Our customers build machine tools and handling axes. They need an AC servo motor with a holding brake and an absolute encoder, for feed axes that must not drop when power fails.

1. Rating: 1.5 kW at 2000 rpm, 3000 rpm at most; 7.16 N m continuous and 21.5 N m peak, in air of 40 °C. Our 200 V class amplifier gives 9.4 A continuous and 29 A peak.
2. Mounting: flange 130 mm square, pilot 110 h7, four M8 screws on a 145 mm circle. Plain shaft 24 h6, 50 mm usable, its tip 55 mm ahead of the flange.
3. The shaft carries 980 N radially at its tip and 490 N axially. Bearings last 20,000 hours at 2000 rpm under the radial load.
4. With power off the motor holds 8.5 N m. It releases on 24 V DC with no more than 1 A.
5. Position is absolute, 131,072 counts a turn, sent serially on a 5 V supply. Turns are still counted with power off, on the 3.6 V battery in the amplifier.
6. Our cables need an MS3102A18-10P receptacle for power, a CMV1-R2P for the brake and a CMV1-R10P for the encoder, all facing the same side.
7. Room: 200 mm behind the flange face, 130 mm above the shaft's axis with transport caps on, otherwise inside the flange's outline. Mass 10.5 kg at most.
8. IP67 with plugs fitted, except at the shaft's passage, which must keep out gearbox oil.
9. The encoder can be changed without disturbing brake or bearings.
10. 8,000 a year, at a middle price. We are a motor builder with our own metalworking and winding. We have no powder press, and our casting dies cannot take sections solid to 12 mm.

---

**Torque out of a 130 mm square**

The flange fixes the outline, so torque has to come from bore and length. The mounting screws sit at 45° on the 145 circle and need room for their heads. The housing is therefore a cross, 128 across with arms 84 wide. A sharp inner corner would lie 59.4 from the axis. With a 9 mm radius there, the metal reaches out to 63.1, which leaves 3.1 mm round a stator seat of 120.

I take a stator bore of 81 and a stack of 45. At 7.16 N m the shear in the air gap is 7.16 / (2π × 0.0405² × 0.045) = 15 kPa, and 46 kPa at peak. Magnets on the rotor's surface can give that without a fan.

A distributed winding would run smoothly, but its coil ends cross each other, which costs length and copper. Coils wound on single teeth stand out only 9.7 mm at each end of the stack, so I use twelve teeth with one coil each, and ten poles.

Teeth that open for winding would take more copper. A closed ring needs no joints and keeps the bore round, so I choose that and wind by needle. The price is a lane of about 3 mm left empty between coils. Sixty turns of 0.8 wire, 0.87 over the enamel, take 36 mm² of the 50 mm² beside a tooth. Two coils in series make a branch, and two branches in parallel make a phase. Each wire carries 4.7 A, or 9.4 A/mm², which is high for a motor cooled only through its skin and flange.

I estimate 0.79 N m per ampere with hot magnets: 7.4 N m at 9.4 A. Cold magnets give about 0.87, so at 3000 rpm the motor generates 0.87 / 3 × 314 × √3 = 158 V, inside a 200 V supply.

The ninety laminations are stamped from 0.5 mm electrical steel and welded into a stack. The frame is a length of 6063 extrusion, which gives the cooling grooves for nothing, and it is shrunk on. The stack is 0.2 mm larger than its seat. Aluminium outgrows steel by 0.00137 mm per kelvin on this diameter, so at 105 °C 0.08 mm of grip remains, or 0.05 mm with the seat at its H7 limit. The fit swells the ends of the frame, so both registers are left small and bored with the stator in place.

The rotor is a turned steel core of 73 with two rows of ten magnets 3.2 thick, the rows turned 3° apart against cogging. A moulded cage sets pitch and skew, and a glass-fibre band of 0.3 holds the magnets. That makes 80.0 in a bore of 81: a clear gap of 0.5 mm.

**The load at the shaft's tip**

The bearing centres lie 16.5 and 88 mm behind the flange face, and the load acts 71.5 mm ahead of the front one. The front bearing carries 980 × 143 / 71.5 = 1,960 N and the rear one 980 N. A 6305 in front, with a capacity of about 23.4 kN, would last some 14,000 hours. A 6306 with 29.6 kN lasts (29.6 / 1.96)³ million turns, about 28,700 hours. The 6204 behind, with 13.5 kN, lasts about 21,800 hours, so it sets the life.

The front bearing also fixes the shaft endwise. It goes in against a lip of the front bracket and is held by the front cover through a picked shim. The rear one slides against a wave washer, so heat can lengthen the shaft. An O-ring in its bore keeps the outer ring from creeping.

The shaft is C45. At the end of the 24 mm seat, 980 N on 50 mm gives 36 MPa in bending. The sharp step there may treble that to 108 MPa, under half of what C45 bears in rotating bending, some 250 MPa.

**A brake that is tested before it goes on**

A brake between flange and rotor could be reached only by drawing the rotor. Behind the rear bearing it comes off with one cover, so the rear becomes two castings: a bracket for bearing and brake, and a cover over the brake.

Six springs of 1.3 wire, pressed from 19.5 to 15 mm, give about 101 N each. Their 606 N press an armature on a lined disc, which bears on a fixed plate. Two faces at a mean radius of 37.7 mm need a friction of 8.5 / (2 × 606 × 0.0377) = 0.19. The coil, 24 V on 29 ohms, takes 0.83 A. I estimate its pull at 760 N when hot and at low voltage. That depends on the gap, so shims under three spacers set this to 0.25 mm.

Yoke, disc and plate form a unit that is closed and tested on the bench. Three M4 screws then fix it through notches in plate and armature. The disc slides on a splined hub. Without a powder press the hub is turned and hobbed.

**Reading the shaft without its bearing play**

A code disc on the motor shaft itself would save two bearings. But the lengths from the front bearing to the coupling add up to as much as 0.65 mm either way, and the disc runs only 2 mm from the board that carries its sensor. It would also come apart with every encoder change. So the encoder has its own spindle in two 688 bearings, driven through a floating cross that grips its lugs without play.

The glass disc has tracks of 512, 511 and 496 lines. The first, divided by 256, gives 131,072 counts; the other two make it absolute. A magnet in the spindle's end lets low-power sensors count turns on the battery. The base turns in slots, so that a new encoder can be phased to the magnets.

**Castings, joints and leads**

At 8,000 a year dies pay for brackets, covers, connector box and encoder base, all in A380. The flange is 12 thick, so behind each mounting hole I sink the corner by 4 mm: 8 mm of solid seat remains inside a rim, wide enough for a whole M8 washer. The horns of the cross are cored out for the same reason.

Front cover, brackets, frame and brake cover meet on spigots. Each spigot has an O-ring of 1.5 cord in a depth of 1.15, which squeezes it by 23%. Box, encoder cover and receptacles have flat gaskets. A 30 x 45 x 7 lip seal with its open side outward faces the gearbox oil.

Coil ends rise through a moulded ring to four copper bars. Three phase leads and the earth lead then go up through one window into the connector box. The earth lead has its own M4 screw in the rear bracket. The encoder's leads lie in a loop, which pays out when its cover is lifted.

**Order of work**

The wound stack drops into the hot frame. The rotor is pressed into the front bracket's bearing, closed with the seal cover, and guided into the stator from the front. Then come rear bracket, brake hub, the shaft's coupling hub, tested brake, brake cover, coupling cross and encoder. The connector box and the power and brake receptacles are wired and fitted last. For service, four screws free the encoder cover, one plug the leads and two screws the encoder.

**Against the brief**

- Continuous and peak torque: to be tested. I estimate 7.4 N m at 9.4 A and 21.6 N m at 29 A, a thin margin at peak. The winding should reach 135 to 150 °C, close to the limit of its class F insulation; this is the motor's weakest point. Saturation and heat have to be worked out before release; if either falls short, the stack must grow into the 19 mm of length left.
- Speed of 3000 rpm: 158 V of the 200 V without load; the winding's drop has to be added, and the speed tested under load.
- Flange, pilot, screw circle and shaft end: met as given, 130 square, 110 h7, four holes on 145, and 24 h6 with 50 mm usable and its tip at 55 mm.
- Bearing life under the radial load: not shown until a make is named. It is 21,800 hours against 20,000 at the rear bearing if the make bought has that capacity; the order must ask for at least 13.2 kN. With the full axial load and the washer's 150 N added, the front one falls to about 18,000 hours.
- Axial load: met. Outward, 490 N plus the washer's 150 N puts 160 N on each M3 screw of the front cover, whose proof load is 2.9 kN even in class 8.8.
- Holding 8.5 N m: to be tested; it stands if the linings keep a friction of 0.19. Play in spline and notches lets the held shaft rock by 0.4°.
- Release current: met, 0.83 A against 1 A. The release itself is to be tested on each brake.
- Absolute position and turn count: to be tested; disc and magnet provide for both, but the board's circuit is not drawn here and must be designed before release. The board may reach 85 to 95 °C, so its driver and controller must be 125 °C grades.
- Receptacles: met, all three face up.
- Length: met, 181 mm of 200. Height with caps: met, 118 mm of 130. Outline: met, 128 mm across the body inside 130. Mass: met, 9.3 kg at most, of 10.5.
- IP67 and oil at the shaft: to be tested.
- Encoder change: met, two screws free it with its own bearings.
- Casting sections: 8.6 mm as cast at the flange's seats against 12; the thickest spots elsewhere are still to be measured. No powder press: met, the hub is hobbed. Price: not costed, and due before dies are ordered.

design.py (build123d, millimetres) builds the pieces and their assembly, and ends with product, the parts list, where each made piece names the folder of its shop programs. Its other words: bodies: what moves as one, the first standing still; joins: how the copies of a body hold; joints: a tree, each at 0 in the pose drawn; after: joints that move first; stops: copies that meet at the end of a range; springs: their two ends; cables: drawn only; order: each copy with the way it comes from, and how far; show: about six seconds of the product at work; stands: false if it is held, hung or bolted down; mounted: what a wall, door or bench holds; yearly: how many are made in a year; spec: the ratings, loads, sizes and flows of such a product; drives: what moves each axis; tolerances: datums, sizes and fits that matter, by piece. Part 1 of 3:

FILE: design.py
"""AC servo motor, 130 frame: 1.5 kW at 2000 rpm, with holding brake, oil seal and absolute encoder.

Pieces are drawn as seen from the rear: x to the right, y up, z rearward along the shaft.
A size named ..._AT is a distance behind the flange face.
"""
from math import acos, atan2, cos, degrees, hypot, radians, sin, sqrt, tan

from build123d import *


# ---- shop sizes
STOCK = 0.6  # on cast faces that are machined
REGISTER_STOCK = 0.2  # in the frame's registers until the stator is in
DRAFT, CORE_DRAFT = 1, 3
LEAD = 0.5  # lead-in chamfers
PILOT_PLAY, YOKE_PLAY = 0.03, 0.08  # off the diameter of a pilot or a housing's spigot, and of the brake yoke
PITCH = {2.5: 0.45, 3: 0.5, 4: 0.7, 5: 0.8}
CLEARANCE = {2.5: 2.7, 3: 3.4, 4: 4.5, 5: 5.5}
WASHER = {3: (6.2, 0.8), 4: (7.6, 0.9), 5: (9.2, 1.2)}  # DIN 127 B: outside, thickness; drawn as closed flat rings

# ---- flange: the usual 130 servo flange, pilot 110 h7, four M8 on 145
FLANGE, FLANGE_T, FLANGE_CORNERS = 130, 12, 165
PILOT_D, PILOT_H = 110, 3
MOUNT_PCD, MOUNT_D = 145, 9
MOUNT_SUNK, MOUNT_RIM = 4, 1.5  # behind each corner a solid seat takes a whole M8 washer, 124 MPa at 25 N m; sunk for an even wall
AXIS_H = FLANGE / 2

# ---- housing
BODY, ARM, NOTCH_R, HORN_R = 128, 84, 9, 1.5
FRAME_AT, REAR_AT, COVER_AT, COVER_END = 18, 82.5, 108.5, 137.5
ENCODER_AT, LENGTH = 142.5, 181
FRAME_L, REAR_L, COVER_L = REAR_AT - FRAME_AT, COVER_AT - REAR_AT, COVER_END - COVER_AT
GROOVE_W, GROOVE_FIRST, GROOVE_PITCH, GROOVE_R = 3.8, 8.8, 6.1, 0.6
GROOVE_DEPTHS = (1.2, 2.4, 4, 6)
TIE_PCD, TIE_ANGLE, MID_ANGLE = 137, 30, 60  # front and rear bolts; the bolts between them
TIE_NOTCH_W, TIE_SEAT, TIE_THREAD = 13, 8, 11
HEAD_POCKET_D, HEAD_POCKET_DEPTH = 10, 8
HEAD_ROOM = 6.7  # over the bolt under the brake receptacle
REGISTER_D, SPIGOT_L, ROOM_D = 119, 5.5, 114
REAR_REGISTER_D, REGISTER_L = 121, 6  # the frame's rear register is a step wider than the stator's seat
ORING_CORD, ORING_FROM, ORING_W, ORING_DEPTH = 1.5, 1.6, 2, 1.15
HORN_WALL, HORN_LAND, HORN_RIB, HORN_BOSS_D, HORN_POCKET_R, HORN_DRAFT, HORN_FLOOR = 2.2, 1.3, 5, 9.6, 1.7, 2, 3.5  # cored pockets in the horns
NECK_PIN = (3.2, 126, 37)  # a core pin beside each notch of the flange: diameter, circle, angle
CORED_D, CORED_TAP_D, CORED_L = 5, 3.8, 12  # cast leads for the M5 bolts

# ---- front bracket, cover and seal
RECESS_D, RECESS_AT = 88, 2
FRONT_COVER_D, FRONT_COVER_T = 87.4, PILOT_H + RECESS_AT
FRONT_SCREW_PCD, FRONT_SCREW_SEAT, FRONT_SCREW_RECESS, FRONT_THREAD = 77, 3.2, 10, 7
POCKET_FROM, POCKET_TO, POCKET_DEPTH, POCKET_RIB, POCKET_R, POCKET_SLOPE = 25.5, 40.5, 2.4, 4, 2.5, 25
SEAL, SEAL_SUNK = (30, 45, 7), 0.5
SEAL_BOSS_D, SEAL_LIP_D, CLAMP_BORE = 52, 42, 62
WEB_AT, WEB_T, RIB_T, RIB_AT, FRONT_HUB_D = 5.5, 4, 3.5, 16, 78

# ---- bearings: bore, outside, width
FRONT_BEARING, FRONT_BEARING_AT = (30, 72, 19), 7  # 6306: over 20,000 h at 2000 rpm with 980 N on the shaft's tip
LIP_D, LIP_T = 63, 2  # behind the front bearing
LIP_AT = FRONT_BEARING_AT + FRONT_BEARING[2]
FRONT_HUB_END = LIP_AT + LIP_T
SHIM = (56, 71.9, 0.5)  # DIN 988, picked from the front by depth gauge, so that the front cover nips the outer ring by 0.03
CLAMP_L = FRONT_BEARING_AT - SHIM[2] + PILOT_H
REAR_BEARING, REAR_BEARING_AT = (20, 47, 14), 81  # 6204, sliding in an H6 bore
CREEP_RING_AT, CREEP_GROOVE = REAR_BEARING_AT + REAR_BEARING[2] / 2, 1.25  # an O-ring keeps its outer ring from creeping
WAVE = (40, 46.5, 0.46, 1.5, 0.3, 4)  # bore, outside, thickness, room, drawn into its seats, waves

# ---- stator
SLOTS, SHEETS, SHEET_T, STACK_AT = 12, 90, 0.5, 30
STATOR_D, STATOR_BORE = 120, 81
STATOR_SHRINK = 0.2  # the frame goes on at 160 C; at the loose limit it grips up to 140 C, and holds 280 N m at 105 C
TOOTH_W, SHOE_X, YOKE_X, SLOT_MOUTH, SLOT_R, WELD_GROOVE_D, WELD_ANGLE = 11, 42, 52.5, 3, 0.5, 2, 30
STACK_L = SHEETS * SHEET_T
STACK_PIN, STACK_PIN_PRESS, STACK_NOTCH = (4, 6), 0.02, (4.2, 2.4)  # ISO 2338, from below: it clocks the stack as this drops into the hot frame
STACK_PIN_AT = STACK_AT + STACK_L - 5
LINER_T, LINER_PLAY, LINER_CUFF, FLAP_TO, FLAP_PLAY = 0.25, 0.02, 3, 50.5, 0.1  # cuffs and flaps give 3 of creepage to the iron
END_R, COIL_END, CHEEK_PROUD = 1.2, 5.5, 0.5
END_T = LINER_CUFF + END_R
CHEEK_H = END_T + COIL_END + CHEEK_PROUD
CHEEK_DRAFT, CHEEK_IN, CHEEK_OUT, CHEEK_W = 0.5, 40.6, 54.3, (18.8, 24.6)
PEG_D, PEG_L, PEG_HOLE, PEG_FOOT_D = 2.4, 3, 2.5, 4
WIRE_D, COIL_W, COIL_INSET = 0.8, (19, 25), 0.15  # a lane of 3 stays between two coils for the winding needle
LINED, LINER_L = LINER_PLAY + LINER_T, STACK_L + 2 * LINER_CUFF
WINDING_FROM, WINDING_TO, WINDING_W = SHOE_X + LINED + COIL_INSET, YOKE_X - LINED - COIL_INSET, TOOTH_W + 2 * LINED
RING_AT = STACK_AT + STACK_L + CHEEK_H
RING_FLOOR, RING_SKIRT, RING_WALL, RING_HOLE, RING_FUNNEL, RING_KEY = 1.2, 2, 1.1, 1.4, 3, (2.4, 2.8)
BAR_T, BAR_H, BAR_GROOVE, BAR_END, BAR_END_PLAY = 0.8, 2, 1, 3, 0.3  # copper strip on edge
BAR_FIRST, BAR_PITCH = 41.8, 3.8  # 3 between the phases
BAR_R = {bar: BAR_FIRST + k * BAR_PITCH for k, bar in enumerate("NUVW")}
COIL_TANG, SUPPLY_TANG = (3.4, 5.2, 0.85, 1.6), (4.2, 6.2, 1.7, 2)  # width, height, and the fork's width and depth
SUPPLY_ANGLE = {"U": 116.5, "V": 109, "W": 102.5}  # under the lead window
BAR_OPEN = {"N": 135, "U": 70, "V": 0, "W": 270}  # where each bar has its gap; N and U keep away from the earth lug
PHASES = "UVWUVW"  # of the six pairs of neighbouring coils; the two coils of a pair are wound opposite ways
FIRST_PAIR, LEAD_ANGLE, LEAD_BESIDE = 30, 6, 0.85  # the first pair's tooth; a coil's lead lies off the middle of its tooth, beside its bar

# ---- rotor
SHAFT_D, SHAFT_OUT, SHAFT_USABLE, SHOULDER_D = 24, 55, 50, 28  # 24 h6
CENTRE_HOLE_D = 5
COLLAR_D, CORE_SEAT_D, REAR_SHOULDER_D, NECK_D = 38, 34, 25, 19.6
CORE_AT, CORE_L, CORE_D, CORE_RIM_D, CORE_SHRINK = 29, 51.5, 73, 76, 0.04
PUTTY_D, PUTTY_DEPTH = 60, 2.5  # a recess in each end of the core takes the balancing putty
POLES, MAGNET_T, MAGNET_ARC, MAGNET_SKEW, BAND_T = 10, 3.2, 31, 3, 0.3
CAGE_T, CAGE_H, CAGE_PLAY, FINGER_DRAFT = 2, 2.4, 0.1, 0.5
MAGNET_L = (STACK_L - CAGE_T) / 2
HUB_SEAT_D, HUB_AT, HUB_L, HUB_PRESS = 17, 118.5, 13, 0.03
KEY_W, KEY_L, KEY_DEPTH, KEYWAY_TO = 5, 12, 3, 10.8  # DIN 6885 A
FRONT_CLIP, HUB_CLIP = (28.6, 1.5, 1.6, 35.6), (16.2, 1, 1.1, 21)  # DIN 471: groove, thickness, groove width, outside
STUB_D, STUB_AT, STUB_L, STUB_PRESS = 8, 134, 4.8, 0.02
RUBBER_BAND_AT, RUBBER_BAND_W, RUBBER_BAND_T, RUBBER_BAND_TILT, RUBBER_BAND_GRIP = -34, 2.2, 0.9, 8, 0.7

# ---- rear bracket
REAR_WALL, REAR_HUB_D, REAR_HOLE_D = 13.5, 55, 30
PAD_Y, PAD_FOOT_Y = 65, 54
WINDOW_AT, WINDOW_L, WINDOW_W, WINDOW_DEPTH = 91.5, 18, 8, 13.5
PAD_POCKETS, PAD_POCKET_DEPTH, HORN_PIN = [(7.5, 13, 11, 12), (-8.5, 21, 14, 5.5)], 4, (-27.2, 58.6)  # x, z, length, width
DEEP_POCKET = (2.5, 18.5)  # corner and depth of the pockets behind the frame's grooves
BOX_GASKET, GASKET_T, GASKET_GAP = (26, 15, 4), 1, 0.8  # length, width, corner
EARTH_R, EARTH_ANGLE, EARTH_BOSS, YOKE_BOSS, BOSS_D = 33, 103, 10.5, 9.5, 9
EARTH_LUG_T, EARTH_LUG_L = 0.8, 12

# ---- power connector: MS3102A18-10P
POWER_X, POWER_AT = -13.5, 86
BOX, BOX_H, BOX_R, BOX_CROWN, BOX_BORE, BOX_FLOOR = 36.4, 25.5, 2, 1.2, 30, 3
FOOT_W, FOOT_T, FOOT_SEAT, FOOT_SCREWS, FOOT_STEP = 58, 7.5, 6.5, (52, 18.5), 7
FOOT_THREAD, BOX_THREAD = 6, 8.5
POWER_FLANGE, POWER_FLANGE_T, POWER_HOLES, POWER_BARREL_D, POWER_H = 35, 3, 27, 28.6, 21.5
POWER_THREAD_PITCH, POWER_THREAD_FROM = 1.41, 6
POWER_BACK_D, POWER_BACK_L, POWER_PINS, CUP_L = 24, 7, 5.6, 4
FLANGE_GASKET_T, FLANGE_GASKET_GAP = 0.6, 0.5
POWER_CAP, POWER_CAP_TOP = (34, 14.5, 28.2), 118  # brim, height, bore; top above the axis

# ---- brake and encoder connectors: CMV1-R2P and CMV1-R10P
BRAKE_X, BRAKE_PLUG_AT, BRAKE_BOSS_Y = 29, 121.5, 72.5
ENCODER_PLUG_AT, ENCODER_BOSS_Y = 160, 47.5
SMALL_BOSS, SMALL_FLANGE, SMALL_FLANGE_T, SMALL_HOLES, SMALL_BARREL_D, SMALL_H = 26, 23.5, 1.5, 18, 14.6, 7
SMALL_BACK_D, SMALL_BACK_L, SMALL_BORE, SMALL_CUP_L, SMALL_THREAD = 13, 6, 14, 2.5, 5.2
BRAKE_PINS = [(-2, 0), (2, 0)]
ENCODER_PINS = [(x, y) for y, row in ((-2.4, 3), (0, 4), (2.4, 3)) for x in [(k - (row - 1) / 2) * 2.6 for k in range(row)]]
SMALL_CAP, SMALL_CAP_OVER, CAP_WALL, CAP_DRAFT = (20.6, 7.5, 14.3), 2.5, 1.1, 0.6

# ---- brake
YOKE_AT, YOKE_D, YOKE_BORE, YOKE_L, YOKE_RECESS, YOKE_RELIEF = 100, 105, 38, 18, 3, 0.3
COIL_GROOVE, BRAKE_PCD, YOKE_SCREW_SEAT, YOKE_COUNTERBORE, YOKE_THREAD = (56, 83, 13.5), 94, 12.5, 8, 10
BOBBIN_D, BOBBIN_WALL, BOBBIN_RIM, BOBBIN_PLAY, BOBBIN_SUNK, BRAKE_COIL_D = 81.8, 1, 0.85, 0.2, 0.5, 80  # the potting and the gates' stubs have room round the rim
SPRING_ANGLE, YOKE_SCREW_ANGLE, SPACER_ANGLE, LEAD_SLOT_ANGLE, LEAD_SLOT = 15, 45, 105, 60, 5
SPRING_D, SPRING_WIRE, SPRING_COILS, SPRING_FITTED, SPRING_FREE, SPRING_POCKET = 7, 1.3, 7, 15, 19.5, 7.5  # 100 N each
BRAKE_GAP, ARMATURE_T, ARMATURE_BORE, NOTCH_W = 0.25, 4.8, 38, 8.1
DISC_D, DISC_CORE_T, LINING_BORE, LINING_T = 84, 2.5, 66, 1.3  # 8.5 N m need a friction of 0.19
DISC_T = DISC_CORE_T + 2 * LINING_T
FIXED_D, FIXED_BORE, FIXED_T, SPACER_D, SPACER_SEAT = 106, 56, 2.8, 8, (8.1, 3)  # each spacer stands in a counterbore of the yoke
MODULE, TEETH, SPLINE_PLAY = 1.5, 22, 0.08
GAP_SHIM = (5, 7.9, 0.5)  # under each spacer, picked by the measured armature and disc to set the gap
POLE_AT = YOKE_AT + YOKE_L
FIXED_AT = POLE_AT + BRAKE_GAP + ARMATURE_T + DISC_T
SPACER_AT = POLE_AT - SPACER_SEAT[1] + GAP_SHIM[2]
SPACER_L = FIXED_AT - SPACER_AT
COVER_WALL, COVER_RECESS_D = 3.5, 67

# ---- encoder
COUPLING_D, COUPLING_L, RING_SHOULDER_D, COUPLING_NOSE = 18, 5, 10.5, 1
LUG_W, LUG_H, LUG_LEAD, CROSS_T, CROSS_BORE, CROSS_FLOAT = 4, 3, 0.3, 7.6, 14.5, 0.6  # the float of 1.2 in all takes a stack of 0.65
CROSS_SLOT, CROSS_SLOT_DEPTH = LUG_W - 0.05, 4.5  # the thin ring springs open over the lugs, and grips them lightly with no backlash
CROSS_AT = STUB_AT + COUPLING_L + CROSS_FLOAT
SPINDLE_BEARING, SPINDLE_SPACER = (8, 16, 5), (8.1, 10.5, 2)  # 688 in clearance class MC5, which keeps some play once pressed on; the spacer lies between the inner rings
SPINDLE_WAVE = (13.4, 15.8, 0.15, SPINDLE_SPACER[2], 0.2, 3)  # between the outer rings
SPINDLE_BEARING_AT = CROSS_AT + CROSS_T + CROSS_FLOAT + COUPLING_L
SPINDLE_AT = SPINDLE_BEARING_AT + 2 * SPINDLE_BEARING[2] + SPINDLE_SPACER[2]
SPINDLE_COLLAR, TABLE_D, TABLE_T = 2, 17, 1.5
CODE_DISC, CODE_DISC_AT = (8.3, 34, 1), SPINDLE_AT + SPINDLE_COLLAR + TABLE_T  # the wide bore lets its tracks be centred to 0.005 before the glue is cured
TURN_MAGNET, TURN_MAGNET_POCKET = (6, 2.5), (6.1, 1.5)  # in the spindle's end, for the turn counter
BASE_D, BASE_T, BASE_PILOT_D, BASE_PILOT_L, BASE_ROOM_D, BASE_HUB_D, BASE_LIP = 63, 3, 30, 2.5, 22, 21, 1.4
BASE_SCREW_PCD, BASE_SLOT_ARC, BASE_WASHER, ENCODER_THREAD = 56, 36, (3.2, 6, 0.5), 5.5  # washer ISO 7092
POST_PCD, POST_D, POST_ANGLE = 42, 6, 30
TRACK_R = 14.5  # the middle of the disc's three tracks, between the lamp and the board's sensor
LAMP_D, LAMP_L, LAMP_FLANGE, LAMP_TAB, LAMP_LEGS = 4.7, 6, (5.4, 0.5), 1, (2.54, 0.45, 2.5)  # TO-46; legs: pitch, wire, length
LAMP_HOLE, LAMP_SLOT, TOWER_W, TOWER_GAP = (5.5, 6.5), (4, 10.5), 10.5, 1  # the slot takes the tab, the legs and their leads
GUARD_R, GUARD_GAP = (18.6, 20.2), 0.6  # a wall round the disc, up to the board, keeps the leads off the glass
TOWER_AT = CODE_DISC_AT - TOWER_GAP
LAMP_AT = TOWER_AT - LAMP_HOLE[1]
BOARD_AT, BOARD_D, BOARD_T = CODE_DISC_AT + CODE_DISC[2] + 2, 49, 1.6
SOCKET_Y, SOCKET, SOCKET_PITCH, PLUG_GRIP = 19, (10.75, 4.05, 4.25), 1.25, 0.04  # JST GH
LAMP_PAD_R, LAMP_PAD_ANGLE = 22.2, 118
LOOP_AT, LOOP_Y, LOOP_R = 151, 31.5, 4  # the slack of the encoder's leads
ENCODER_FOOT, ENCODER_FOOT_R, ENCODER_FOOT_T, ENCODER_SCREWS = 74, 6, 5.3, 60
ENCODER_D, ENCODER_WALL, TUNNEL_W, TUNNEL_ROOF = 70, 2.5, 17, 7.5
GASKET_W, GASKET_PLAY = 3, 0.2  # in a rebate of the foot
REBATE_W = GASKET_W + 2 * GASKET_PLAY

BASED = (Align.CENTER, Align.CENTER, Align.MIN)


# ---------------------------------------------------------------- sketches and tools
def polar(r, angle):
    return r * cos(radians(angle)), r * sin(radians(angle))


def circle_of(pcd, count, start):
    return [polar(pcd / 2, start + k * 360 / count) for k in range(count)]


def corners(across, along=None):
    return [(i * across / 2, j * (along or across) / 2) for i, j in ((1, 1), (-1, 1), (-1, -1), (1, -1))]


def slope(height, angle=CORE_DRAFT):
    return height * tan(radians(angle))


def level(z):
    return Plane.XY.offset(z)


def roof(x, y, z):
    """A plane that looks up (+y), with its origin at that point."""
    return Plane((x, y, z), x_dir=(1, 0, 0), z_dir=(0, 1, 0))


def half_section(*points):
    """Half of a round piece's section from (r, z) corners; a third number rounds that corner."""
    with BuildSketch(Plane.XZ) as section:
        with BuildLine():
            Polyline(*[p[:2] for p in points], close=True)
        make_face()
        for r, z, radius in (p for p in points if len(p) == 3):
            fillet(section.vertices().sort_by_distance((r, z, 0))[0], radius)
    return section.sketch


def body_section(z, inset=0):
    """The housing's cross: a square whose corners are notched for the mounting bolts."""
    with BuildSketch(level(z)) as section:
        Rectangle(BODY - 2 * inset, ARM - 2 * inset)
        Rectangle(ARM - 2 * inset, BODY - 2 * inset)
        by_radius = section.vertices().group_by(lambda v: round(hypot(v.X, v.Y)))
        fillet(by_radius[0], NOTCH_R + inset)
        fillet(section.vertices().group_by(lambda v: round(hypot(v.X, v.Y)))[-1], HORN_R)
    return section.sketch


def horn_pockets(z, bolts, register=REGISTER_D, rib=HORN_RIB, inset=0, r=HORN_POCKET_R):
    """Faces of the pockets that hollow the horns outside the seal; a boss and a rib stay at the bolts with these angles."""
    across, arm = BODY - 2 * (HORN_WALL + inset), ARM - 2 * (HORN_WALL + inset)
    with BuildSketch() as pockets:
        Rectangle(across, arm)
        Rectangle(arm, across)
        Circle(register / 2 + HORN_LAND, mode=Mode.SUBTRACT)
        with Locations(*[place for angle in bolts for place in circle_of(TIE_PCD, 4, angle)]):
            Circle(HORN_BOSS_D / 2, mode=Mode.SUBTRACT)
        for angle in (0, *bolts):
            with PolarLocations(0, 2, angle, 180):
                Rectangle(2 * BODY, rib if angle else 2 * GROOVE_FIRST, mode=Mode.SUBTRACT)
    with BuildSketch(level(z)) as rounded:
        add([face for face in pockets.faces() if face.area > 7 * r * r])
        offset(amount=-r)
        offset(amount=r)
    return rounded.sketch.faces()


def cored_leads(d, z, depth, start):
    """Four tapered pins on the circle of the tie bolts, from z by depth along z."""
    with BuildPart() as pins:
        with BuildSketch(level(z)):
            with PolarLocations(TIE_PCD / 2, 4, start):
                Circle(d / 2)
        extrude(amount=depth, taper=CORE_DRAFT)
    return pins.part


def encoder_outline(z):
    """The foot of the encoder cover, with the tab under its connector."""
    with BuildSketch(level(z)) as outline:
        RectangleRounded(ENCODER_FOOT, ENCODER_FOOT, ENCODER_FOOT_R)
        RectangleRounded(SMALL_BOSS, ENCODER_BOSS_Y, 2, align=(Align.CENTER, Align.MIN))
    return outline.sketch


def encoder_opening(wider=0):
    """The hollow of the encoder cover at its foot, with the tunnel for the leads."""
    with BuildSketch() as opening:
        Circle(ENCODER_D / 2 - ENCODER_WALL + wider)
        RectangleRounded(TUNNEL_W + 2 * wider, ENCODER_BOSS_Y - TUNNEL_ROOF + wider, 2 + wider, align=(Align.CENTER, Align.MIN))
    return opening.sketch


def spigot(d, z, way, length=SPIGOT_L):
    """A spigot with its O-ring groove, from the shoulder at z to the tip."""
    r, floor = (d - PILOT_PLAY) / 2, d / 2 - ORING_DEPTH
    steps = [(r, 0), (r, ORING_FROM), (floor, ORING_FROM), (floor, ORING_FROM + ORING_W), (r, ORING_FROM + ORING_W), (r, length - LEAD), (r - LEAD, length)]
    return [(radius, z + way * along) for radius, along in steps]


def drill_depth(d, thread):
    return thread + 2 * PITCH[d]


def tapped(d, thread):
    """A blind tapped hole that runs down from z = 0, with its tap drill and point."""
    core, deep = (d - PITCH[d]) / 2, drill_depth(d, thread)
    with BuildPart() as hole:
        revolve(half_section((0, 0), (d / 2, 0), (d / 2, -thread), (core, -thread), (core, -deep), (0, -deep - slope(core, 31))), Axis.Z)
    return hole.part


def spline_outline(tip, root, thinner):
    """Involute teeth of the brake's spline, each thinner by so much on the pitch circle."""
    pitch_r = MODULE * TEETH / 2
    base = pitch_r * cos(radians(20))
    involute = lambda r: degrees(tan(acos(base / r)) - acos(base / r))
    half = lambda r: 90 / TEETH - degrees(thinner / 2 / pitch_r) + involute(pitch_r) - involute(max(r, base))
    with BuildSketch() as outline:
        with BuildLine():
            for k in range(TEETH):
                a, nxt, foot = k * 360 / TEETH, (k + 1) * 360 / TEETH, half(base) + 0.9
                for side in (-1, 1):
                    ThreePointArc(*[polar(r, a + side * half(r)) for r in (base, pitch_r, tip)])
                    Line(polar(base, a + side * half(base)), polar(root, a + side * foot))
                ThreePointArc(polar(tip, a - half(tip)), polar(tip, a), polar(tip, a + half(tip)))
                ThreePointArc(polar(root, a + foot), polar(root, (a + nxt) / 2), polar(root, nxt - foot))
        make_face()
    return outline.sketch


def ring(bore, outside, thickness):
    with BuildPart() as part:
        with BuildSketch():
            Circle(outside / 2)
            Circle(bore / 2, mode=Mode.SUBTRACT)
        extrude(amount=thickness)
    return part.part


# ---------------------------------------------------------------- housing
def front_bracket_casting():
    top, bore = FRONT_HUB_END + STOCK, FRONT_BEARING[1] / 2
    with BuildPart() as casting:
        with BuildSketch(level(FLANGE_T)):
            Rectangle(FLANGE, FLANGE)
            Circle(FLANGE_CORNERS / 2, mode=Mode.INTERSECT)
        extrude(amount=-FLANGE_T - STOCK, taper=DRAFT)
        with BuildSketch(level(-STOCK)):
            Circle(PILOT_D / 2 + STOCK)
        extrude(amount=-PILOT_H, taper=CORE_DRAFT)
        extrude(body_section(FLANGE_T), FRAME_AT + STOCK - FLANGE_T, taper=DRAFT)
        with BuildSketch(level(FRAME_AT + STOCK)):
            Circle(REGISTER_D / 2 + STOCK)
        extrude(amount=SPIGOT_L, taper=CORE_DRAFT)
        with Locations((0, 0, FRAME_AT)):
            Cylinder(FRONT_HUB_D / 2 + 2, top - FRAME_AT, align=BASED)
        # room for the coil ends, with ribs and bosses round the bearing hub
        lean, trough = slope(top - WEB_AT, HORN_DRAFT), WEB_T - PILOT_H
        revolve(half_section((FRONT_HUB_D / 2, top), (FRONT_HUB_D / 2 + lean, WEB_AT, 2), (RECESS_D / 2 + 2, WEB_AT, 2), (RECESS_D / 2 + 4, trough, 2), (PILOT_D / 2 - 2.5, trough, 2),
                             (ROOM_D / 2 - lean, WEB_T - 1, 1.5), (ROOM_D / 2, top)), Axis.Z, mode=Mode.SUBTRACT)
        with BuildSketch(level(trough - 0.5)):
            with PolarLocations((FRONT_HUB_D + ROOM_D) / 4, 8):
                Rectangle((ROOM_D - FRONT_HUB_D) / 2 + 3, RIB_T + 0.5)
        extrude(amount=RIB_AT - trough, taper=CORE_DRAFT)
        with BuildSketch(level(WEB_AT - 1)):
            with PolarLocations(FRONT_SCREW_PCD / 2, 4, 45):
                Circle(BOSS_D / 2)
        extrude(amount=RIB_AT - WEB_AT - 1, taper=CORE_DRAFT)
        # cored recess and bearing bore
        recess, lip = RECESS_D / 2 - STOCK, LIP_D / 2
        revolve(half_section((0, -PILOT_H - STOCK), (recess + 0.2, -PILOT_H - STOCK), (recess - 0.1, RECESS_AT - STOCK), (bore - 0.25, RECESS_AT - STOCK), (bore - 1, LIP_AT - STOCK),
                             (lip, LIP_AT - STOCK), (lip + 0.2, top), (0, top)), Axis.Z, mode=Mode.SUBTRACT)
        # notches for the tie bolts' heads, cored mounting holes
        with BuildSketch(level(-STOCK)):
            for k, place in enumerate(circle_of(TIE_PCD, 4, TIE_ANGLE)):
                with Locations(place):
                    SlotCenterPoint(polar(TIE_NOTCH_W / 2, 90 * k), (0, 0), TIE_NOTCH_W)
        extrude(amount=TIE_SEAT + STOCK, taper=CORE_DRAFT, mode=Mode.SUBTRACT)
        with BuildSketch(level(-STOCK)):
            with PolarLocations(MOUNT_PCD / 2, 4, 45):
                Circle(MOUNT_D / 2 - 0.25)
        extrude(amount=FLANGE_T + STOCK, taper=CORE_DRAFT, mode=Mode.SUBTRACT)
        with BuildSketch(level(FLANGE_T), mode=Mode.PRIVATE) as seats:
            Rectangle(FLANGE - 2 * HORN_WALL, FLANGE - 2 * HORN_WALL)
            Circle(FLANGE_CORNERS / 2 - MOUNT_RIM, mode=Mode.INTERSECT)
            add(body_section(0, -0.1), mode=Mode.SUBTRACT)
            offset(amount=-HORN_POCKET_R)
            offset(amount=HORN_POCKET_R)
        for seat in seats.sketch.faces():
            extrude(seat, MOUNT_SUNK, dir=(0, 0, -1), taper=CORE_DRAFT, mode=Mode.SUBTRACT)
        # the horns are cored out
        for pocket in horn_pockets(FRAME_AT + STOCK, [TIE_ANGLE], rib=TIE_NOTCH_W + 3.5):
            extrude(pocket, FRAME_AT + STOCK - HORN_FLOOR, dir=(0, 0, -1), taper=HORN_DRAFT, mode=Mode.SUBTRACT)
        for pocket in horn_pockets(FRAME_AT + STOCK, [TIE_ANGLE]).sort_by(SortBy.AREA)[:8]:
            extrude(pocket, FRAME_AT - TIE_SEAT - 2, dir=(0, 0, -1), taper=HORN_DRAFT, mode=Mode.SUBTRACT)
        with BuildSketch(level(FLANGE_T - 1)):
            with Locations(*circle_of(NECK_PIN[1], 4, NECK_PIN[2])):
                Circle(NECK_PIN[0] / 2)
        extrude(amount=HORN_FLOOR + 1 - FLANGE_T, taper=CORE_DRAFT, mode=Mode.SUBTRACT)
        add(cored_leads(CORED_D, FRAME_AT + STOCK, TIE_SEAT + 1.5 - FRAME_AT, TIE_ANGLE), mode=Mode.SUBTRACT)
    return casting.part


FRONT_FACE = [(PILOT_D / 2 - LEAD, -PILOT_H), (PILOT_D / 2, LEAD - PILOT_H), (PILOT_D / 2, 0)]
FRONT_BORE = [(RECESS_D / 2 + 0.3, -PILOT_H), (RECESS_D / 2, 0.3 - PILOT_H), (RECESS_D / 2, RECESS_AT), (FRONT_BEARING[1] / 2 + 0.3, RECESS_AT), (FRONT_BEARING[1] / 2, RECESS_AT + 0.8),
              (FRONT_BEARING[1] / 2, LIP_AT), (LIP_D / 2 - 1, LIP_AT)]


def make_front_bracket():
    inside = ROOM_D / 2 - 2
    with BuildPart() as bracket:
        add(front_bracket_casting())
        turned = half_section(*FRONT_FACE, (FLANGE, 0), (FLANGE, FRAME_AT), *spigot(REGISTER_D, FRAME_AT, 1), (inside, FRAME_AT + SPIGOT_L), (inside, FRONT_HUB_END),
                              (FRONT_BORE[-1][0], FRONT_HUB_END), *FRONT_BORE[::-1])
        revolve(turned, Axis.Z, mode=Mode.INTERSECT)
        with PolarLocations(MOUNT_PCD / 2, 4, 45):
            Hole(MOUNT_D / 2, FLANGE_T)
        with PolarLocations(TIE_PCD / 2, 4, TIE_ANGLE):
            Hole(CLEARANCE[5] / 2, FRAME_AT)
        with Locations(*[Location((x, y, RECESS_AT), (180, 0, 0)) for x, y in circle_of(FRONT_SCREW_PCD, 4, 45)]):
            add(tapped(3, FRONT_THREAD), mode=Mode.SUBTRACT)
    return bracket.part


def front_cover_casting():
    """Behind the face stand two rings: the boss of the seal, and the pilot that clamps the bearing."""
    rim, pilot, back, end = FRONT_COVER_D / 2, FRONT_BEARING[1] / 2 + STOCK, FRONT_COVER_T + STOCK, CLAMP_L + STOCK
    bore, floor = SEAL[1] / 2 - STOCK, SEAL_SUNK + SEAL[2] - STOCK
    with BuildPart() as casting:
        revolve(half_section((bore + 0.2, 0), (rim - 0.2, 0), (rim, back), (pilot, back), (pilot - 0.2, end), (CLAMP_BORE / 2 + 0.3, end), (CLAMP_BORE / 2, back, 1), (SEAL_BOSS_D / 2, back, 1),
                             (SEAL_BOSS_D / 2 - 0.3, end), (SEAL_LIP_D / 2 + 0.1, end), (SEAL_LIP_D / 2 - 0.1, floor), (bore - 0.2, floor)), Axis.Z)
        with BuildSketch() as pockets:
            Circle(POCKET_TO)
            Circle(POCKET_FROM, mode=Mode.SUBTRACT)
            for angle in range(0, 180, 30):
                Rectangle(FRONT_COVER_D, POCKET_RIB, rotation=angle, mode=Mode.SUBTRACT)
            fillet(pockets.vertices(), POCKET_R)
        for pocket in pockets.sketch.faces():
            if round(degrees(atan2(pocket.center().Y, pocket.center().X))) % 90 != 45:
                extrude(pocket, POCKET_DEPTH, dir=(0, 0, 1), taper=POCKET_SLOPE, mode=Mode.SUBTRACT)
        fillet(casting.edges().filter_by_position(Axis.Z, POCKET_DEPTH - 0.1, POCKET_DEPTH + 0.1), 1)
        with BuildSketch() as recesses:
            with PolarLocations(FRONT_SCREW_PCD / 2 + FRONT_SCREW_RECESS / 2, 4, 45):
                SlotCenterToCenter(FRONT_SCREW_RECESS, FRONT_SCREW_RECESS)
        extrude(recesses.sketch, FRONT_SCREW_SEAT, taper=4 * CORE_DRAFT, mode=Mode.SUBTRACT)
    return casting.part


FRONT_COVER_PILOT = spigot(FRONT_BEARING[1], FRONT_COVER_T, 1, CLAMP_L - FRONT_COVER_T)
SEAL_BORE = [(SEAL[1] / 2 + 0.3, 0), (SEAL[1] / 2, LEAD), (SEAL[1] / 2, SEAL_SUNK + SEAL[2]), (SEAL_LIP_D / 2 - 1, SEAL_SUNK + SEAL[2])]


def make_front_cover():
    with BuildPart() as cover:
        add(front_cover_casting())
        revolve(half_section(*SEAL_BORE, (SEAL_LIP_D / 2 - 1, CLAMP_L), *FRONT_COVER_PILOT[::-1], (FRONT_COVER_D, FRONT_COVER_T), (FRONT_COVER_D, -1), (SEAL_BORE[0][0], -1)), Axis.Z, mode=Mode.INTERSECT)
        with PolarLocations(FRONT_SCREW_PCD / 2, 4, 45):
            Hole(CLEARANCE[3] / 2, FRONT_COVER_T)
    return cover.part


def frame_section():
    with BuildSketch() as section:
        add(body_section(0))
        for k, depth in enumerate(GROOVE_DEPTHS):
            with PolarLocations(BODY / 2, 4):
                with GridLocations(0, 2 * (GROOVE_FIRST + k * GROOVE_PITCH), 1, 2):
                    RectangleRounded(2 * depth, GROOVE_W, GROOVE_R, mode=Mode.SUBTRACT)
    return section.sketch


REAR_REGISTER = [(REAR_REGISTER_D / 2 + 0.4, FRAME_L), (REAR_REGISTER_D / 2, FRAME_L - 1), (REAR_REGISTER_D / 2, FRAME_L - REGISTER_L)]
FRONT_REGISTER = [(REGISTER_D / 2 + 0.4, 0), (REGISTER_D / 2, 1), (REGISTER_D / 2, REGISTER_L)]
ROUGH_REAR_R, ROUGH_FRONT_R = REAR_REGISTER_D / 2 - REGISTER_STOCK, REGISTER_D / 2 - REGISTER_STOCK
STATOR_SEAT = [(ROUGH_REAR_R, FRAME_L - REGISTER_L), (STATOR_D / 2, FRAME_L - REGISTER_L - 1), (STATOR_D / 2, STACK_AT - FRAME_AT), (ROUGH_FRONT_R, STACK_AT - FRAME_AT), (ROUGH_FRONT_R, REGISTER_L)]
FRAME_BORE = [*REAR_REGISTER, *STATOR_SEAT, *FRONT_REGISTER[::-1]]


def make_frame():
    """Its two registers grow with the shrink fit, so they are left small and bored to size with the stator in place."""
    with BuildPart() as frame:
        extrude(frame_section(), FRAME_L)
        revolve(half_section((0, FRAME_L), *FRAME_BORE, (0, 0)), Axis.Z, mode=Mode.SUBTRACT)
        with Locations(*[Location((x, y, 0), (180, 0, 0)) for x, y in circle_of(TIE_PCD, 4, TIE_ANGLE)], *[(x, y, FRAME_L) for x, y in circle_of(TIE_PCD, 4, MID_ANGLE)]):
            add(tapped(5, TIE_THREAD), mode=Mode.SUBTRACT)
        with Locations(roof(0, -BODY / 2, STACK_PIN_AT - FRAME_AT)):
            Hole((STACK_PIN[0] - STACK_PIN_PRESS) / 2, STACK_PIN[1])
    return frame.part


REAR_SEAT = REAR_BEARING_AT + REAR_BEARING[2] + WAVE[3] - REAR_AT
REAR_HUB_FACE, YOKE_SEAT = REAR_BEARING_AT - REAR_AT, YOKE_AT - REAR_AT


def pad_cores():
    """The side cores in the pad: the window for the leads, and two pockets beside it."""
    with BuildPart() as cores:
        with BuildSketch(roof(POWER_X, PAD_Y + 2, WINDOW_AT - REAR_AT)):
            SlotOverall(WINDOW_L + 0.6, WINDOW_W + 0.6)
        extrude(amount=-WINDOW_DEPTH - 2, taper=HORN_DRAFT)
        for x, z, length, width in PAD_POCKETS:
            with BuildSketch(roof(x, PAD_Y + 2, z)):
                RectangleRounded(length, width, 2)
            extrude(amount=-PAD_POCKET_DEPTH - 2, taper=CORE_DRAFT)
    return cores.part


def rear_bracket_casting():
    front, back, room = -SPIGOT_L - STOCK, REAR_L + SPIGOT_L + STOCK, ROOM_D / 2
    bore, hub, recess = REAR_BEARING[1] / 2, REAR_HUB_D / 2, YOKE_D / 2 - STOCK
    with BuildPart() as casting:
        extrude(body_section(-STOCK), REAR_L + 2 * STOCK, taper=DRAFT)
        with BuildSketch(level(-STOCK)):
            with Locations((POWER_X, PAD_FOOT_Y)):
                RectangleRounded(FOOT_W, PAD_Y + 1.5 * STOCK - PAD_FOOT_Y, 1, align=(Align.CENTER, Align.MIN))
        extrude(amount=REAR_L + 2 * STOCK, taper=DRAFT)
        for d, z, way in ((REAR_REGISTER_D, -STOCK, -1), (REGISTER_D, REAR_L + STOCK, 1)):
            with BuildSketch(level(z)):
                Circle(d / 2 + STOCK)
            extrude(amount=way * SPIGOT_L, taper=CORE_DRAFT)
        # motor side: bearing hub and room for the connection ring; brake side: the yoke's recess
        revolve(half_section((0, front), (room + 0.5, front), (room - 0.3, REAR_WALL, 1), (hub + 0.8, REAR_WALL, 2), (hub, REAR_HUB_FACE), (bore - 0.3, REAR_HUB_FACE), (bore - 1, REAR_SEAT - STOCK),
                             (REAR_HOLE_D / 2, REAR_SEAT - STOCK), (REAR_HOLE_D / 2 + 0.3, YOKE_SEAT + STOCK), (recess, YOKE_SEAT + STOCK), (recess + 0.2, YOKE_SEAT + YOKE_RECESS),
                             (recess + 2.5, YOKE_SEAT + YOKE_RECESS), (recess + 2.7, YOKE_SEAT, 0.6), (room - 0.5, YOKE_SEAT, 0.6), (room, back), (0, back)), Axis.Z, mode=Mode.SUBTRACT)
        with BuildSketch(level(REAR_WALL + 1)):
            with PolarLocations(BRAKE_PCD / 2, 3, YOKE_SCREW_ANGLE):
                Circle(BOSS_D / 2 + 0.4)
        extrude(amount=YOKE_BOSS - REAR_WALL - 1, taper=CORE_DRAFT)
        with BuildSketch(level(REAR_WALL + 1)):
            with PolarLocations((hub + room) / 2, 6, YOKE_SCREW_ANGLE + 30):
                Rectangle(room - hub + 2, RIB_T)
            with Locations(polar(EARTH_R, EARTH_ANGLE)):
                Circle(BOSS_D / 2)
        extrude(amount=EARTH_BOSS - REAR_WALL - 1, taper=CORE_DRAFT)
        # behind the frame's grooves, which the front face closes, the horns are cored from the rear only; beside the window a pin comes from the front
        for pocket in horn_pockets(-STOCK, [TIE_ANGLE, MID_ANGLE], REAR_REGISTER_D).sort_by(SortBy.AREA)[:8]:
            extrude(pocket, CORED_L, dir=(0, 0, 1), taper=HORN_DRAFT, mode=Mode.SUBTRACT)
        by_window = lambda pocket: pocket.center().X < 0 and pocket.center().Y > PAD_FOOT_Y
        for pocket in horn_pockets(REAR_L + STOCK, [TIE_ANGLE, MID_ANGLE], inset=slope(REAR_L, DRAFT)):
            extrude(pocket, CORED_L - 1.5 * by_window(pocket), dir=(0, 0, -1), taper=HORN_DRAFT, mode=Mode.SUBTRACT)
        for pocket in horn_pockets(REAR_L + STOCK, [TIE_ANGLE, MID_ANGLE], inset=slope(REAR_L, DRAFT), r=DEEP_POCKET[0]):
            if not by_window(pocket):
                extrude(pocket, DEEP_POCKET[1], dir=(0, 0, -1), taper=HORN_DRAFT, mode=Mode.SUBTRACT)
        with BuildSketch(level(-STOCK)):
            with Locations(HORN_PIN):
                Circle(CORED_D / 2)
        extrude(amount=CORED_L, taper=CORE_DRAFT, mode=Mode.SUBTRACT)
        for d, start, z, way in ((CORED_D, MID_ANGLE, -STOCK, 1), (CORED_D, MID_ANGLE, REAR_L + STOCK, -1), (CORED_D, TIE_ANGLE, -STOCK, 1), (CORED_TAP_D, TIE_ANGLE, REAR_L + STOCK, -1)):
            add(cored_leads(d, z, way * (CORED_L - 2), start), mode=Mode.SUBTRACT)
    return casting.part


REAR_BORE = [(REAR_BEARING[1] / 2 + LEAD, REAR_HUB_FACE), (REAR_BEARING[1] / 2, REAR_HUB_FACE + LEAD), (REAR_BEARING[1] / 2, REAR_SEAT)]
CREEP_GROOVE_D, CREEP_GROOVE_FROM = REAR_BEARING[1] + 2 * CREEP_GROOVE, CREEP_RING_AT - REAR_AT - ORING_W / 2
YOKE_BORE_IN_BRACKET = [(YOKE_D / 2 + LEAD, YOKE_SEAT + YOKE_RECESS), (YOKE_D / 2, YOKE_SEAT + YOKE_RECESS - LEAD), (YOKE_D / 2, YOKE_SEAT)]
FOOT_AT = REAR_AT + REAR_L / 2


def make_rear_bracket():
    with BuildPart() as bracket:
        add(rear_bracket_casting())
        add(pad_cores(), mode=Mode.SUBTRACT)
        turned = half_section((0, -SPIGOT_L), *spigot(REAR_REGISTER_D, 0, -1)[::-1], (FLANGE, 0), (FLANGE, REAR_L), *spigot(REGISTER_D, REAR_L, 1), (0, REAR_L + SPIGOT_L))
        revolve(turned, Axis.Z, mode=Mode.INTERSECT)
        for bore in (REAR_BORE, YOKE_BORE_IN_BRACKET):
            revolve(half_section((0, bore[0][1]), *bore, (0, bore[-1][1])), Axis.Z, mode=Mode.SUBTRACT)
        with Locations((0, 0, CREEP_GROOVE_FROM)):
            Cylinder(CREEP_GROOVE_D / 2, ORING_W, align=BASED, mode=Mode.SUBTRACT)
        with PolarLocations(TIE_PCD / 2, 4, MID_ANGLE):
            Hole(CLEARANCE[5] / 2)
        with Locations(*[(x, y, REAR_L) for x, y in circle_of(TIE_PCD, 4, TIE_ANGLE)]):
            add(tapped(5, TIE_THREAD), mode=Mode.SUBTRACT)
        with PolarLocations(BRAKE_PCD / 2, 3, YOKE_SCREW_ANGLE):
            Hole(4 / 2)  # M4
        with Locations(polar(EARTH_R, EARTH_ANGLE)):
            Hole(4 / 2)  # M4
        # seat of the connector box, with the gasket's recess
        with BuildSketch(roof(POWER_X, PAD_Y, REAR_L / 2)):
            Rectangle(FOOT_W + 2, REAR_L + 2)
        extrude(amount=2, mode=Mode.SUBTRACT)
        with BuildSketch(roof(POWER_X, PAD_Y, WINDOW_AT - REAR_AT)):
            RectangleRounded(BOX_GASKET[0] + 0.6, BOX_GASKET[1] + 0.6, BOX_GASKET[2])
        extrude(amount=-GASKET_GAP, mode=Mode.SUBTRACT)
        with Locations(*[roof(POWER_X + x, PAD_Y, REAR_L / 2 + z) for x, z in corners(*FOOT_SCREWS)]):
            add(tapped(3, FOOT_THREAD), mode=Mode.SUBTRACT)
    return bracket.part


COVER_PAD = ENCODER_AT - COVER_AT


def brake_boss_core():
    """The side core under the brake receptacle; below the receptacle's back it narrows, to pass behind a bolt's head."""
    across, plug = SMALL_BORE + 1.4, BRAKE_PLUG_AT - COVER_AT
    with BuildPart() as core:
        with BuildSketch(roof(BRAKE_X, BRAKE_BOSS_Y + 2, plug)):
            RectangleRounded(across, across, 3)
        extrude(amount=-SMALL_BACK_L - 2.3, taper=HORN_DRAFT)
        with BuildSketch(roof(BRAKE_X, BRAKE_BOSS_Y - SMALL_BACK_L, plug + 1.4)):
            RectangleRounded(across - 0.8, across - 3.6, 2.5)
        extrude(amount=2 - SMALL_BOSS, taper=HORN_DRAFT)
    return core.part


def brake_cover_casting():
    ceiling, pilot, room = COVER_L - COVER_WALL, BASE_PILOT_D / 2 - STOCK, REGISTER_D / 2 - STOCK
    with BuildPart() as casting:
        extrude(body_section(-STOCK, slope(REAR_L, DRAFT)), COVER_L + STOCK, taper=DRAFT)
        with BuildSketch(level(-STOCK)):
            with Locations((BRAKE_X, BRAKE_BOSS_Y + 1.5 * STOCK)):
                RectangleRounded(SMALL_BOSS, SMALL_BOSS, 1, align=(Align.CENTER, Align.MAX))
        extrude(amount=SMALL_BOSS + STOCK, taper=DRAFT)
        extrude(encoder_outline(COVER_L), COVER_PAD + STOCK - COVER_L, taper=DRAFT)
        revolve(half_section((0, -STOCK), (room + 0.2, -STOCK), (room - 0.5, ceiling, 1), (COVER_RECESS_D / 2, ceiling), (COVER_RECESS_D / 2 - 1, COVER_PAD - COVER_WALL, 1),
                             (pilot + 0.1, COVER_PAD - COVER_WALL), (pilot - 0.1, COVER_PAD + STOCK), (0, COVER_PAD + STOCK)), Axis.Z, mode=Mode.SUBTRACT)
        with BuildSketch(level(COVER_PAD - 1)):
            with PolarLocations(BASE_SCREW_PCD / 2 + 1.5, 2):
                RectangleRounded(BOSS_D + 3, BOSS_D, 2)
        extrude(amount=ceiling - COVER_PAD + 1, taper=CORE_DRAFT)
        for pocket in horn_pockets(-STOCK, [TIE_ANGLE], inset=slope(REAR_L, DRAFT), r=HORN_POCKET_R + 0.5):
            under_boss = pocket.center().X > 0 and pocket.center().Y > ARM / 2
            extrude(pocket, HEAD_ROOM if under_boss else ceiling - 5, dir=(0, 0, 1), taper=HORN_DRAFT, mode=Mode.SUBTRACT)
        for z, way in ((-STOCK, 1), (COVER_L, -1)):
            add(cored_leads(CORED_D, z, way * (CORED_L + 1), TIE_ANGLE), mode=Mode.SUBTRACT)
    return casting.part


COVER_REGISTER = [(REGISTER_D / 2 + 0.4, 0), (REGISTER_D / 2, 1), (REGISTER_D / 2, SPIGOT_L + 1)]
COVER_PILOT = [(BASE_PILOT_D / 2 + LEAD, COVER_PAD), (BASE_PILOT_D / 2, COVER_PAD - LEAD), (BASE_PILOT_D / 2, COVER_PAD - COVER_WALL - 1)]

def make_brake_cover():
    plug = BRAKE_PLUG_AT - COVER_AT
    with BuildPart() as cover:
        add(brake_cover_casting())
        add(brake_boss_core(), mode=Mode.SUBTRACT)
        turned = half_section(*COVER_REGISTER[::-1], (FLANGE, 0), (FLANGE, COVER_PAD), *COVER_PILOT, (BASE_PILOT_D / 2, SPIGOT_L + 1))
        revolve(turned, Axis.Z, mode=Mode.INTERSECT)
        with PolarLocations(TIE_PCD / 2, 4, TIE_ANGLE):
            Hole(CLEARANCE[5] / 2)
        # pockets over the heads of the rear bracket's bolts; the one under the boss is closed
        with Locations(polar(TIE_PCD / 2, MID_ANGLE)):
            Hole(HEAD_POCKET_D / 2, HEAD_ROOM)
        with BuildSketch():
            for k in (1, 2, 3):
                with Locations(Vector(polar(TIE_PCD / 2, MID_ANGLE + 90 * k)) + Vector(polar(HEAD_POCKET_D * sqrt(0.5), 45 + 90 * k))):
                    RectangleRounded(2 * HEAD_POCKET_D, 2 * HEAD_POCKET_D, HEAD_POCKET_D / 2)
        extrude(amount=HEAD_POCKET_DEPTH, mode=Mode.SUBTRACT)
        with Locations(*[(x, y, COVER_PAD) for x, y in corners(ENCODER_SCREWS) + circle_of(BASE_SCREW_PCD, 2, 0)]):
            add(tapped(3, ENCODER_THREAD), mode=Mode.SUBTRACT)
        with BuildSketch(roof(BRAKE_X, BRAKE_BOSS_Y, plug)):
            Rectangle(SMALL_BOSS + 2, SMALL_BOSS + 2)
        extrude(amount=2, mode=Mode.SUBTRACT)
        with Locations(*[roof(BRAKE_X + x, BRAKE_BOSS_Y, plug + z) for x, z in corners(SMALL_HOLES)]):
            add(tapped(2.5, SMALL_THREAD), mode=Mode.SUBTRACT)
    return cover.part


# The connector box stands on z = 0; its y points toward the flange.
FOOT_Y, BOX_WINDOW_Y = POWER_AT - FOOT_AT, POWER_AT - WINDOW_AT


def connector_box_casting():
    with BuildPart() as casting:
        with BuildSketch(level(-STOCK)) as walls:
            with BuildLine():
                front_right, front_left, rear_left, rear_right = corners(BOX)
                Polyline(front_left, rear_left, rear_right, front_right)
                ThreePointArc(front_right, (0, BOX / 2 + BOX_CROWN), front_left)
            make_face()
            fillet(walls.vertices(), BOX_R)
        extrude(amount=BOX_H + 2 * STOCK, taper=DRAFT)
        with BuildSketch(level(-STOCK)):
            with Locations((0, FOOT_Y)):
                RectangleRounded(FOOT_W, REAR_L - 0.4, 1.5)
        extrude(amount=FOOT_T + STOCK, taper=1.5 * DRAFT)
        revolve(half_section((0, BOX_H + STOCK), (BOX_BORE / 2 + 0.3, BOX_H + STOCK), (BOX_BORE / 2 - 0.6, BOX_FLOOR, 1), (0, BOX_FLOOR)), Axis.Z, mode=Mode.SUBTRACT)
        with BuildSketch(level(-STOCK)):
            with Locations((0, BOX_WINDOW_Y)):
                SlotOverall(WINDOW_L + 0.4, WINDOW_W + 0.4)
        extrude(amount=BOX_FLOOR + STOCK, taper=CORE_DRAFT, mode=Mode.SUBTRACT)
        # the foot is cored out round the gasket's land and the screws
        with BuildSketch(level(-STOCK)):
            with Locations((0, FOOT_Y)):
                Rectangle(FOOT_W - 2 * HORN_WALL, REAR_L - 2 * HORN_WALL)
                with GridLocations(FOOT_SCREWS[0] + FOOT_STEP, FOOT_SCREWS[1] + FOOT_STEP, 2, 2):
                    RectangleRounded(2 * FOOT_STEP + 2, 2 * FOOT_STEP + 2, FOOT_STEP / 2, mode=Mode.SUBTRACT)
            Circle(BOX_BORE / 2 + 1.5, mode=Mode.SUBTRACT)
            with Locations((0, BOX_WINDOW_Y)):
                RectangleRounded(BOX_GASKET[0] + 2, BOX_GASKET[1] + 2, BOX_GASKET[2], mode=Mode.SUBTRACT)
            offset(amount=-1)
            offset(amount=1)
        extrude(amount=FOOT_T + STOCK - HORN_FLOOR, taper=CORE_DRAFT, mode=Mode.SUBTRACT)
    return casting.part


def make_connector_box():
    with BuildPart() as box:
        add(connector_box_casting())
        Box(2 * FOOT_W, 2 * FOOT_W, BOX_H, align=BASED, mode=Mode.INTERSECT)
        # bare seats for the screws, which earth the box
        with BuildSketch(level(FOOT_SEAT)):
            with Locations((0, FOOT_Y)):
                with GridLocations(FOOT_SCREWS[0] + FOOT_STEP, FOOT_SCREWS[1] + FOOT_STEP, 2, 2):
                    RectangleRounded(2 * FOOT_STEP, 2 * FOOT_STEP, FOOT_STEP / 2)
        extrude(amount=FOOT_T, mode=Mode.SUBTRACT)
        with Locations(*[(x, FOOT_Y + y) for x, y in corners(*FOOT_SCREWS)]):
            Hole(CLEARANCE[3] / 2)
        with Locations(*[(x, y, BOX_H) for x, y in corners(POWER_HOLES)]):
            add(tapped(3, BOX_THREAD), mode=Mode.SUBTRACT)
    return box.part


def make_box_gasket():
    with BuildPart() as gasket:
        with BuildSketch():
            RectangleRounded(*BOX_GASKET)
            SlotOverall(WINDOW_L, WINDOW_W, mode=Mode.SUBTRACT)
        extrude(amount=GASKET_T)
    return gasket.part


def cap(brim, height, bore):
    """A push-on cap, open downward from its top at z = 0."""
    r, lean = bore / 2, slope(height - CAP_WALL, CAP_DRAFT)
    with BuildPart() as part:
        revolve(half_section((0, 0), (brim / 2 - 0.3, 0), (brim / 2, -0.3), (brim / 2, -CAP_WALL), (r + CAP_WALL + 0.1, -CAP_WALL), (r + CAP_WALL + 0.1 - lean, -height),
                             (r + lean, -height), (r, -CAP_WALL), (0, -CAP_WALL)), Axis.Z)
    return part.part


def make_power_cap():
    return cap(*POWER_CAP)


def make_small_cap():
    return cap(*SMALL_CAP)


# ---------------------------------------------------------------- stator
def round_slot(side):
    """Corners (x, y, radius) along the tooth on +x, carried on over the slot's floor and back along the next tooth."""
    half, floor = radians(180 / SLOTS), side[-1][0]
    other = [(x * cos(2 * half) + y * sin(2 * half), x * sin(2 * half) - y * cos(2 * half), r) for x, y, r in side]
    return [*side, (floor, floor * tan(half), 0), *other[::-1]]


def slot_outline():
    half = radians(180 / SLOTS)
    mouth = lambda x: x * tan(half) - SLOT_MOUTH / 2 / cos(half)
    inner = STATOR_BORE / 2 - 3
    return round_slot([(inner, mouth(inner), 0), (SHOE_X, mouth(SHOE_X), SLOT_R), (SHOE_X, TOOTH_W / 2, SLOT_R), (YOKE_X, TOOTH_W / 2, SLOT_R)])


def make_stator_lamination():
    with BuildSketch() as slot:
        Polygon(*[p[:2] for p in slot_outline()], align=None)
        for x, y, r in (p for p in slot_outline() if p[2]):
            fillet(slot.vertices().sort_by_distance((x, y, 0))[0], r)
    with BuildPart() as lamination:
        with BuildSketch():
            Circle((STATOR_D + STATOR_SHRINK) / 2)
            Circle(STATOR_BORE / 2, mode=Mode.SUBTRACT)
            with PolarLocations(0, SLOTS):
                add(slot.sketch, mode=Mode.SUBTRACT)
            with PolarLocations(CHEEK_OUT, SLOTS):
                Circle(PEG_HOLE / 2, mode=Mode.SUBTRACT)
            with PolarLocations(STATOR_D / 2, 4, WELD_ANGLE):
                Circle(WELD_GROOVE_D / 2, mode=Mode.SUBTRACT)
            with Locations((0, -STATOR_D / 2)):
                Rectangle(STACK_NOTCH[0], 2 * STACK_NOTCH[1], mode=Mode.SUBTRACT)
        extrude(amount=SHEET_T)
    return lamination.part


def liner_corners(inset):
    """Corners of a slot liner's face that lies so far inside the iron, from the edge of its flap on."""
    x0, x1, y = SHOE_X + inset, YOKE_X - inset, TOOTH_W / 2 + inset
    rise = (COIL_W[1] - COIL_W[0]) / 2 / (WINDING_TO - WINDING_FROM)
    flap = lambda x: COIL_W[0] / 2 + (x - WINDING_FROM) * rise + (FLAP_PLAY + LINED - inset) * hypot(1, rise)
    return [p[:2] for p in round_slot([(FLAP_TO, flap(FLAP_TO), 0), (x0, flap(x0), 0), (x0, y, 0), (x1, y, 0)])]


def make_slot_liner():
    """Creased laminate. Its cuffs stand out at both ends of the stack; its two flaps are folded over the wound coils, and shut them off from the slot's mouth and from each other."""
    outside, inside = liner_corners(LINER_PLAY), liner_corners(LINED)
    with BuildPart() as liner:
        with BuildSketch():
            with BuildLine():
                FilletPolyline(*outside, radius=2 * LINER_T)
                FilletPolyline(*inside, radius=LINER_T)
                for end in (0, -1):
                    Line(outside[end], inside[end])
            make_face()
        extrude(amount=LINER_L)
    return liner.part


def make_insulator():
    """The end of a bobbin: it lies on a tooth at z = 0, between the cuffs of two liners, with its peg in the stack."""
    with BuildPart() as insulator:
        with BuildSketch():
            with Locations(((SHOE_X + YOKE_X) / 2, 0)):
                Rectangle(YOKE_X - SHOE_X + 1, TOOTH_W)
        extrude(amount=END_T)
        fillet(insulator.edges().filter_by(Axis.X).group_by(Axis.Z)[-1], END_R)
        with BuildSketch():
            for x0, x1, width in zip((CHEEK_IN, YOKE_X), (SHOE_X, CHEEK_OUT), CHEEK_W):
                with Locations((x0, 0)):
                    Rectangle(x1 - x0, width, align=(Align.MIN, Align.CENTER))
        extrude(amount=CHEEK_H, taper=CHEEK_DRAFT)
        with Locations((CHEEK_OUT, 0)):
            Cylinder(PEG_FOOT_D / 2, END_R, align=BASED)
        with Locations((CHEEK_OUT, 0, -PEG_L)):
            Cylinder(PEG_D / 2, PEG_L, align=BASED)
        chamfer(insulator.edges().group_by(Axis.Z)[0], LEAD)
    return insulator.part


def make_stator_coil():
    """60 turns in stepped layers of up to eleven, which fill 71% of their room; drawn as their envelope round the tooth on +x"""
    length = STACK_L + 2 * END_T
    with BuildPart() as coil:
        for x, width in zip((WINDING_FROM, WINDING_TO), COIL_W):
            with BuildSketch(Plane.YZ.offset(x)):
                RectangleRounded(width, length + 2 * COIL_END, 5.5)
        loft()
        with BuildSketch(Plane.YZ.offset(WINDING_FROM)):
            RectangleRounded(WINDING_W, length, END_R)
        extrude(amount=WINDING_TO - WINDING_FROM, mode=Mode.SUBTRACT)
    return coil.part


def coil_leads():
    """(bar, radius, angle) of the coils' leads. A pair of coils lies between its phase bar and the star bar; every other pair is fed from its far end, as ten poles need."""
    pitch, leads = 360 / SLOTS, []
    for pair, phase in enumerate(PHASES):
        ends = (FIRST_PAIR + 2 * pair * pitch - LEAD_ANGLE, FIRST_PAIR + (2 * pair + 1) * pitch + LEAD_ANGLE)
        leads += [(phase, BAR_R[phase] - LEAD_BESIDE, ends[pair % 2]), ("N", BAR_R["N"] + LEAD_BESIDE, ends[1 - pair % 2])]
    return leads


def bar_layout(name):
    """The angle at which a bar starts, its arc, and its tangs as (angle from the start, sizes)."""
    tangs = [(angle, COIL_TANG) for to, _, angle in coil_leads() if to == name] + [(angle, SUPPLY_TANG) for to, angle in SUPPLY_ANGLE.items() if to == name]
    tangs = sorted((BAR_OPEN[name] + (angle - BAR_OPEN[name]) % 360, tang) for angle, tang in tangs)
    end = degrees(BAR_END / BAR_R[name])
    start = tangs[0][0] - end
    return start, tangs[-1][0] + end - start, [(angle - start, tang) for angle, tang in tangs]
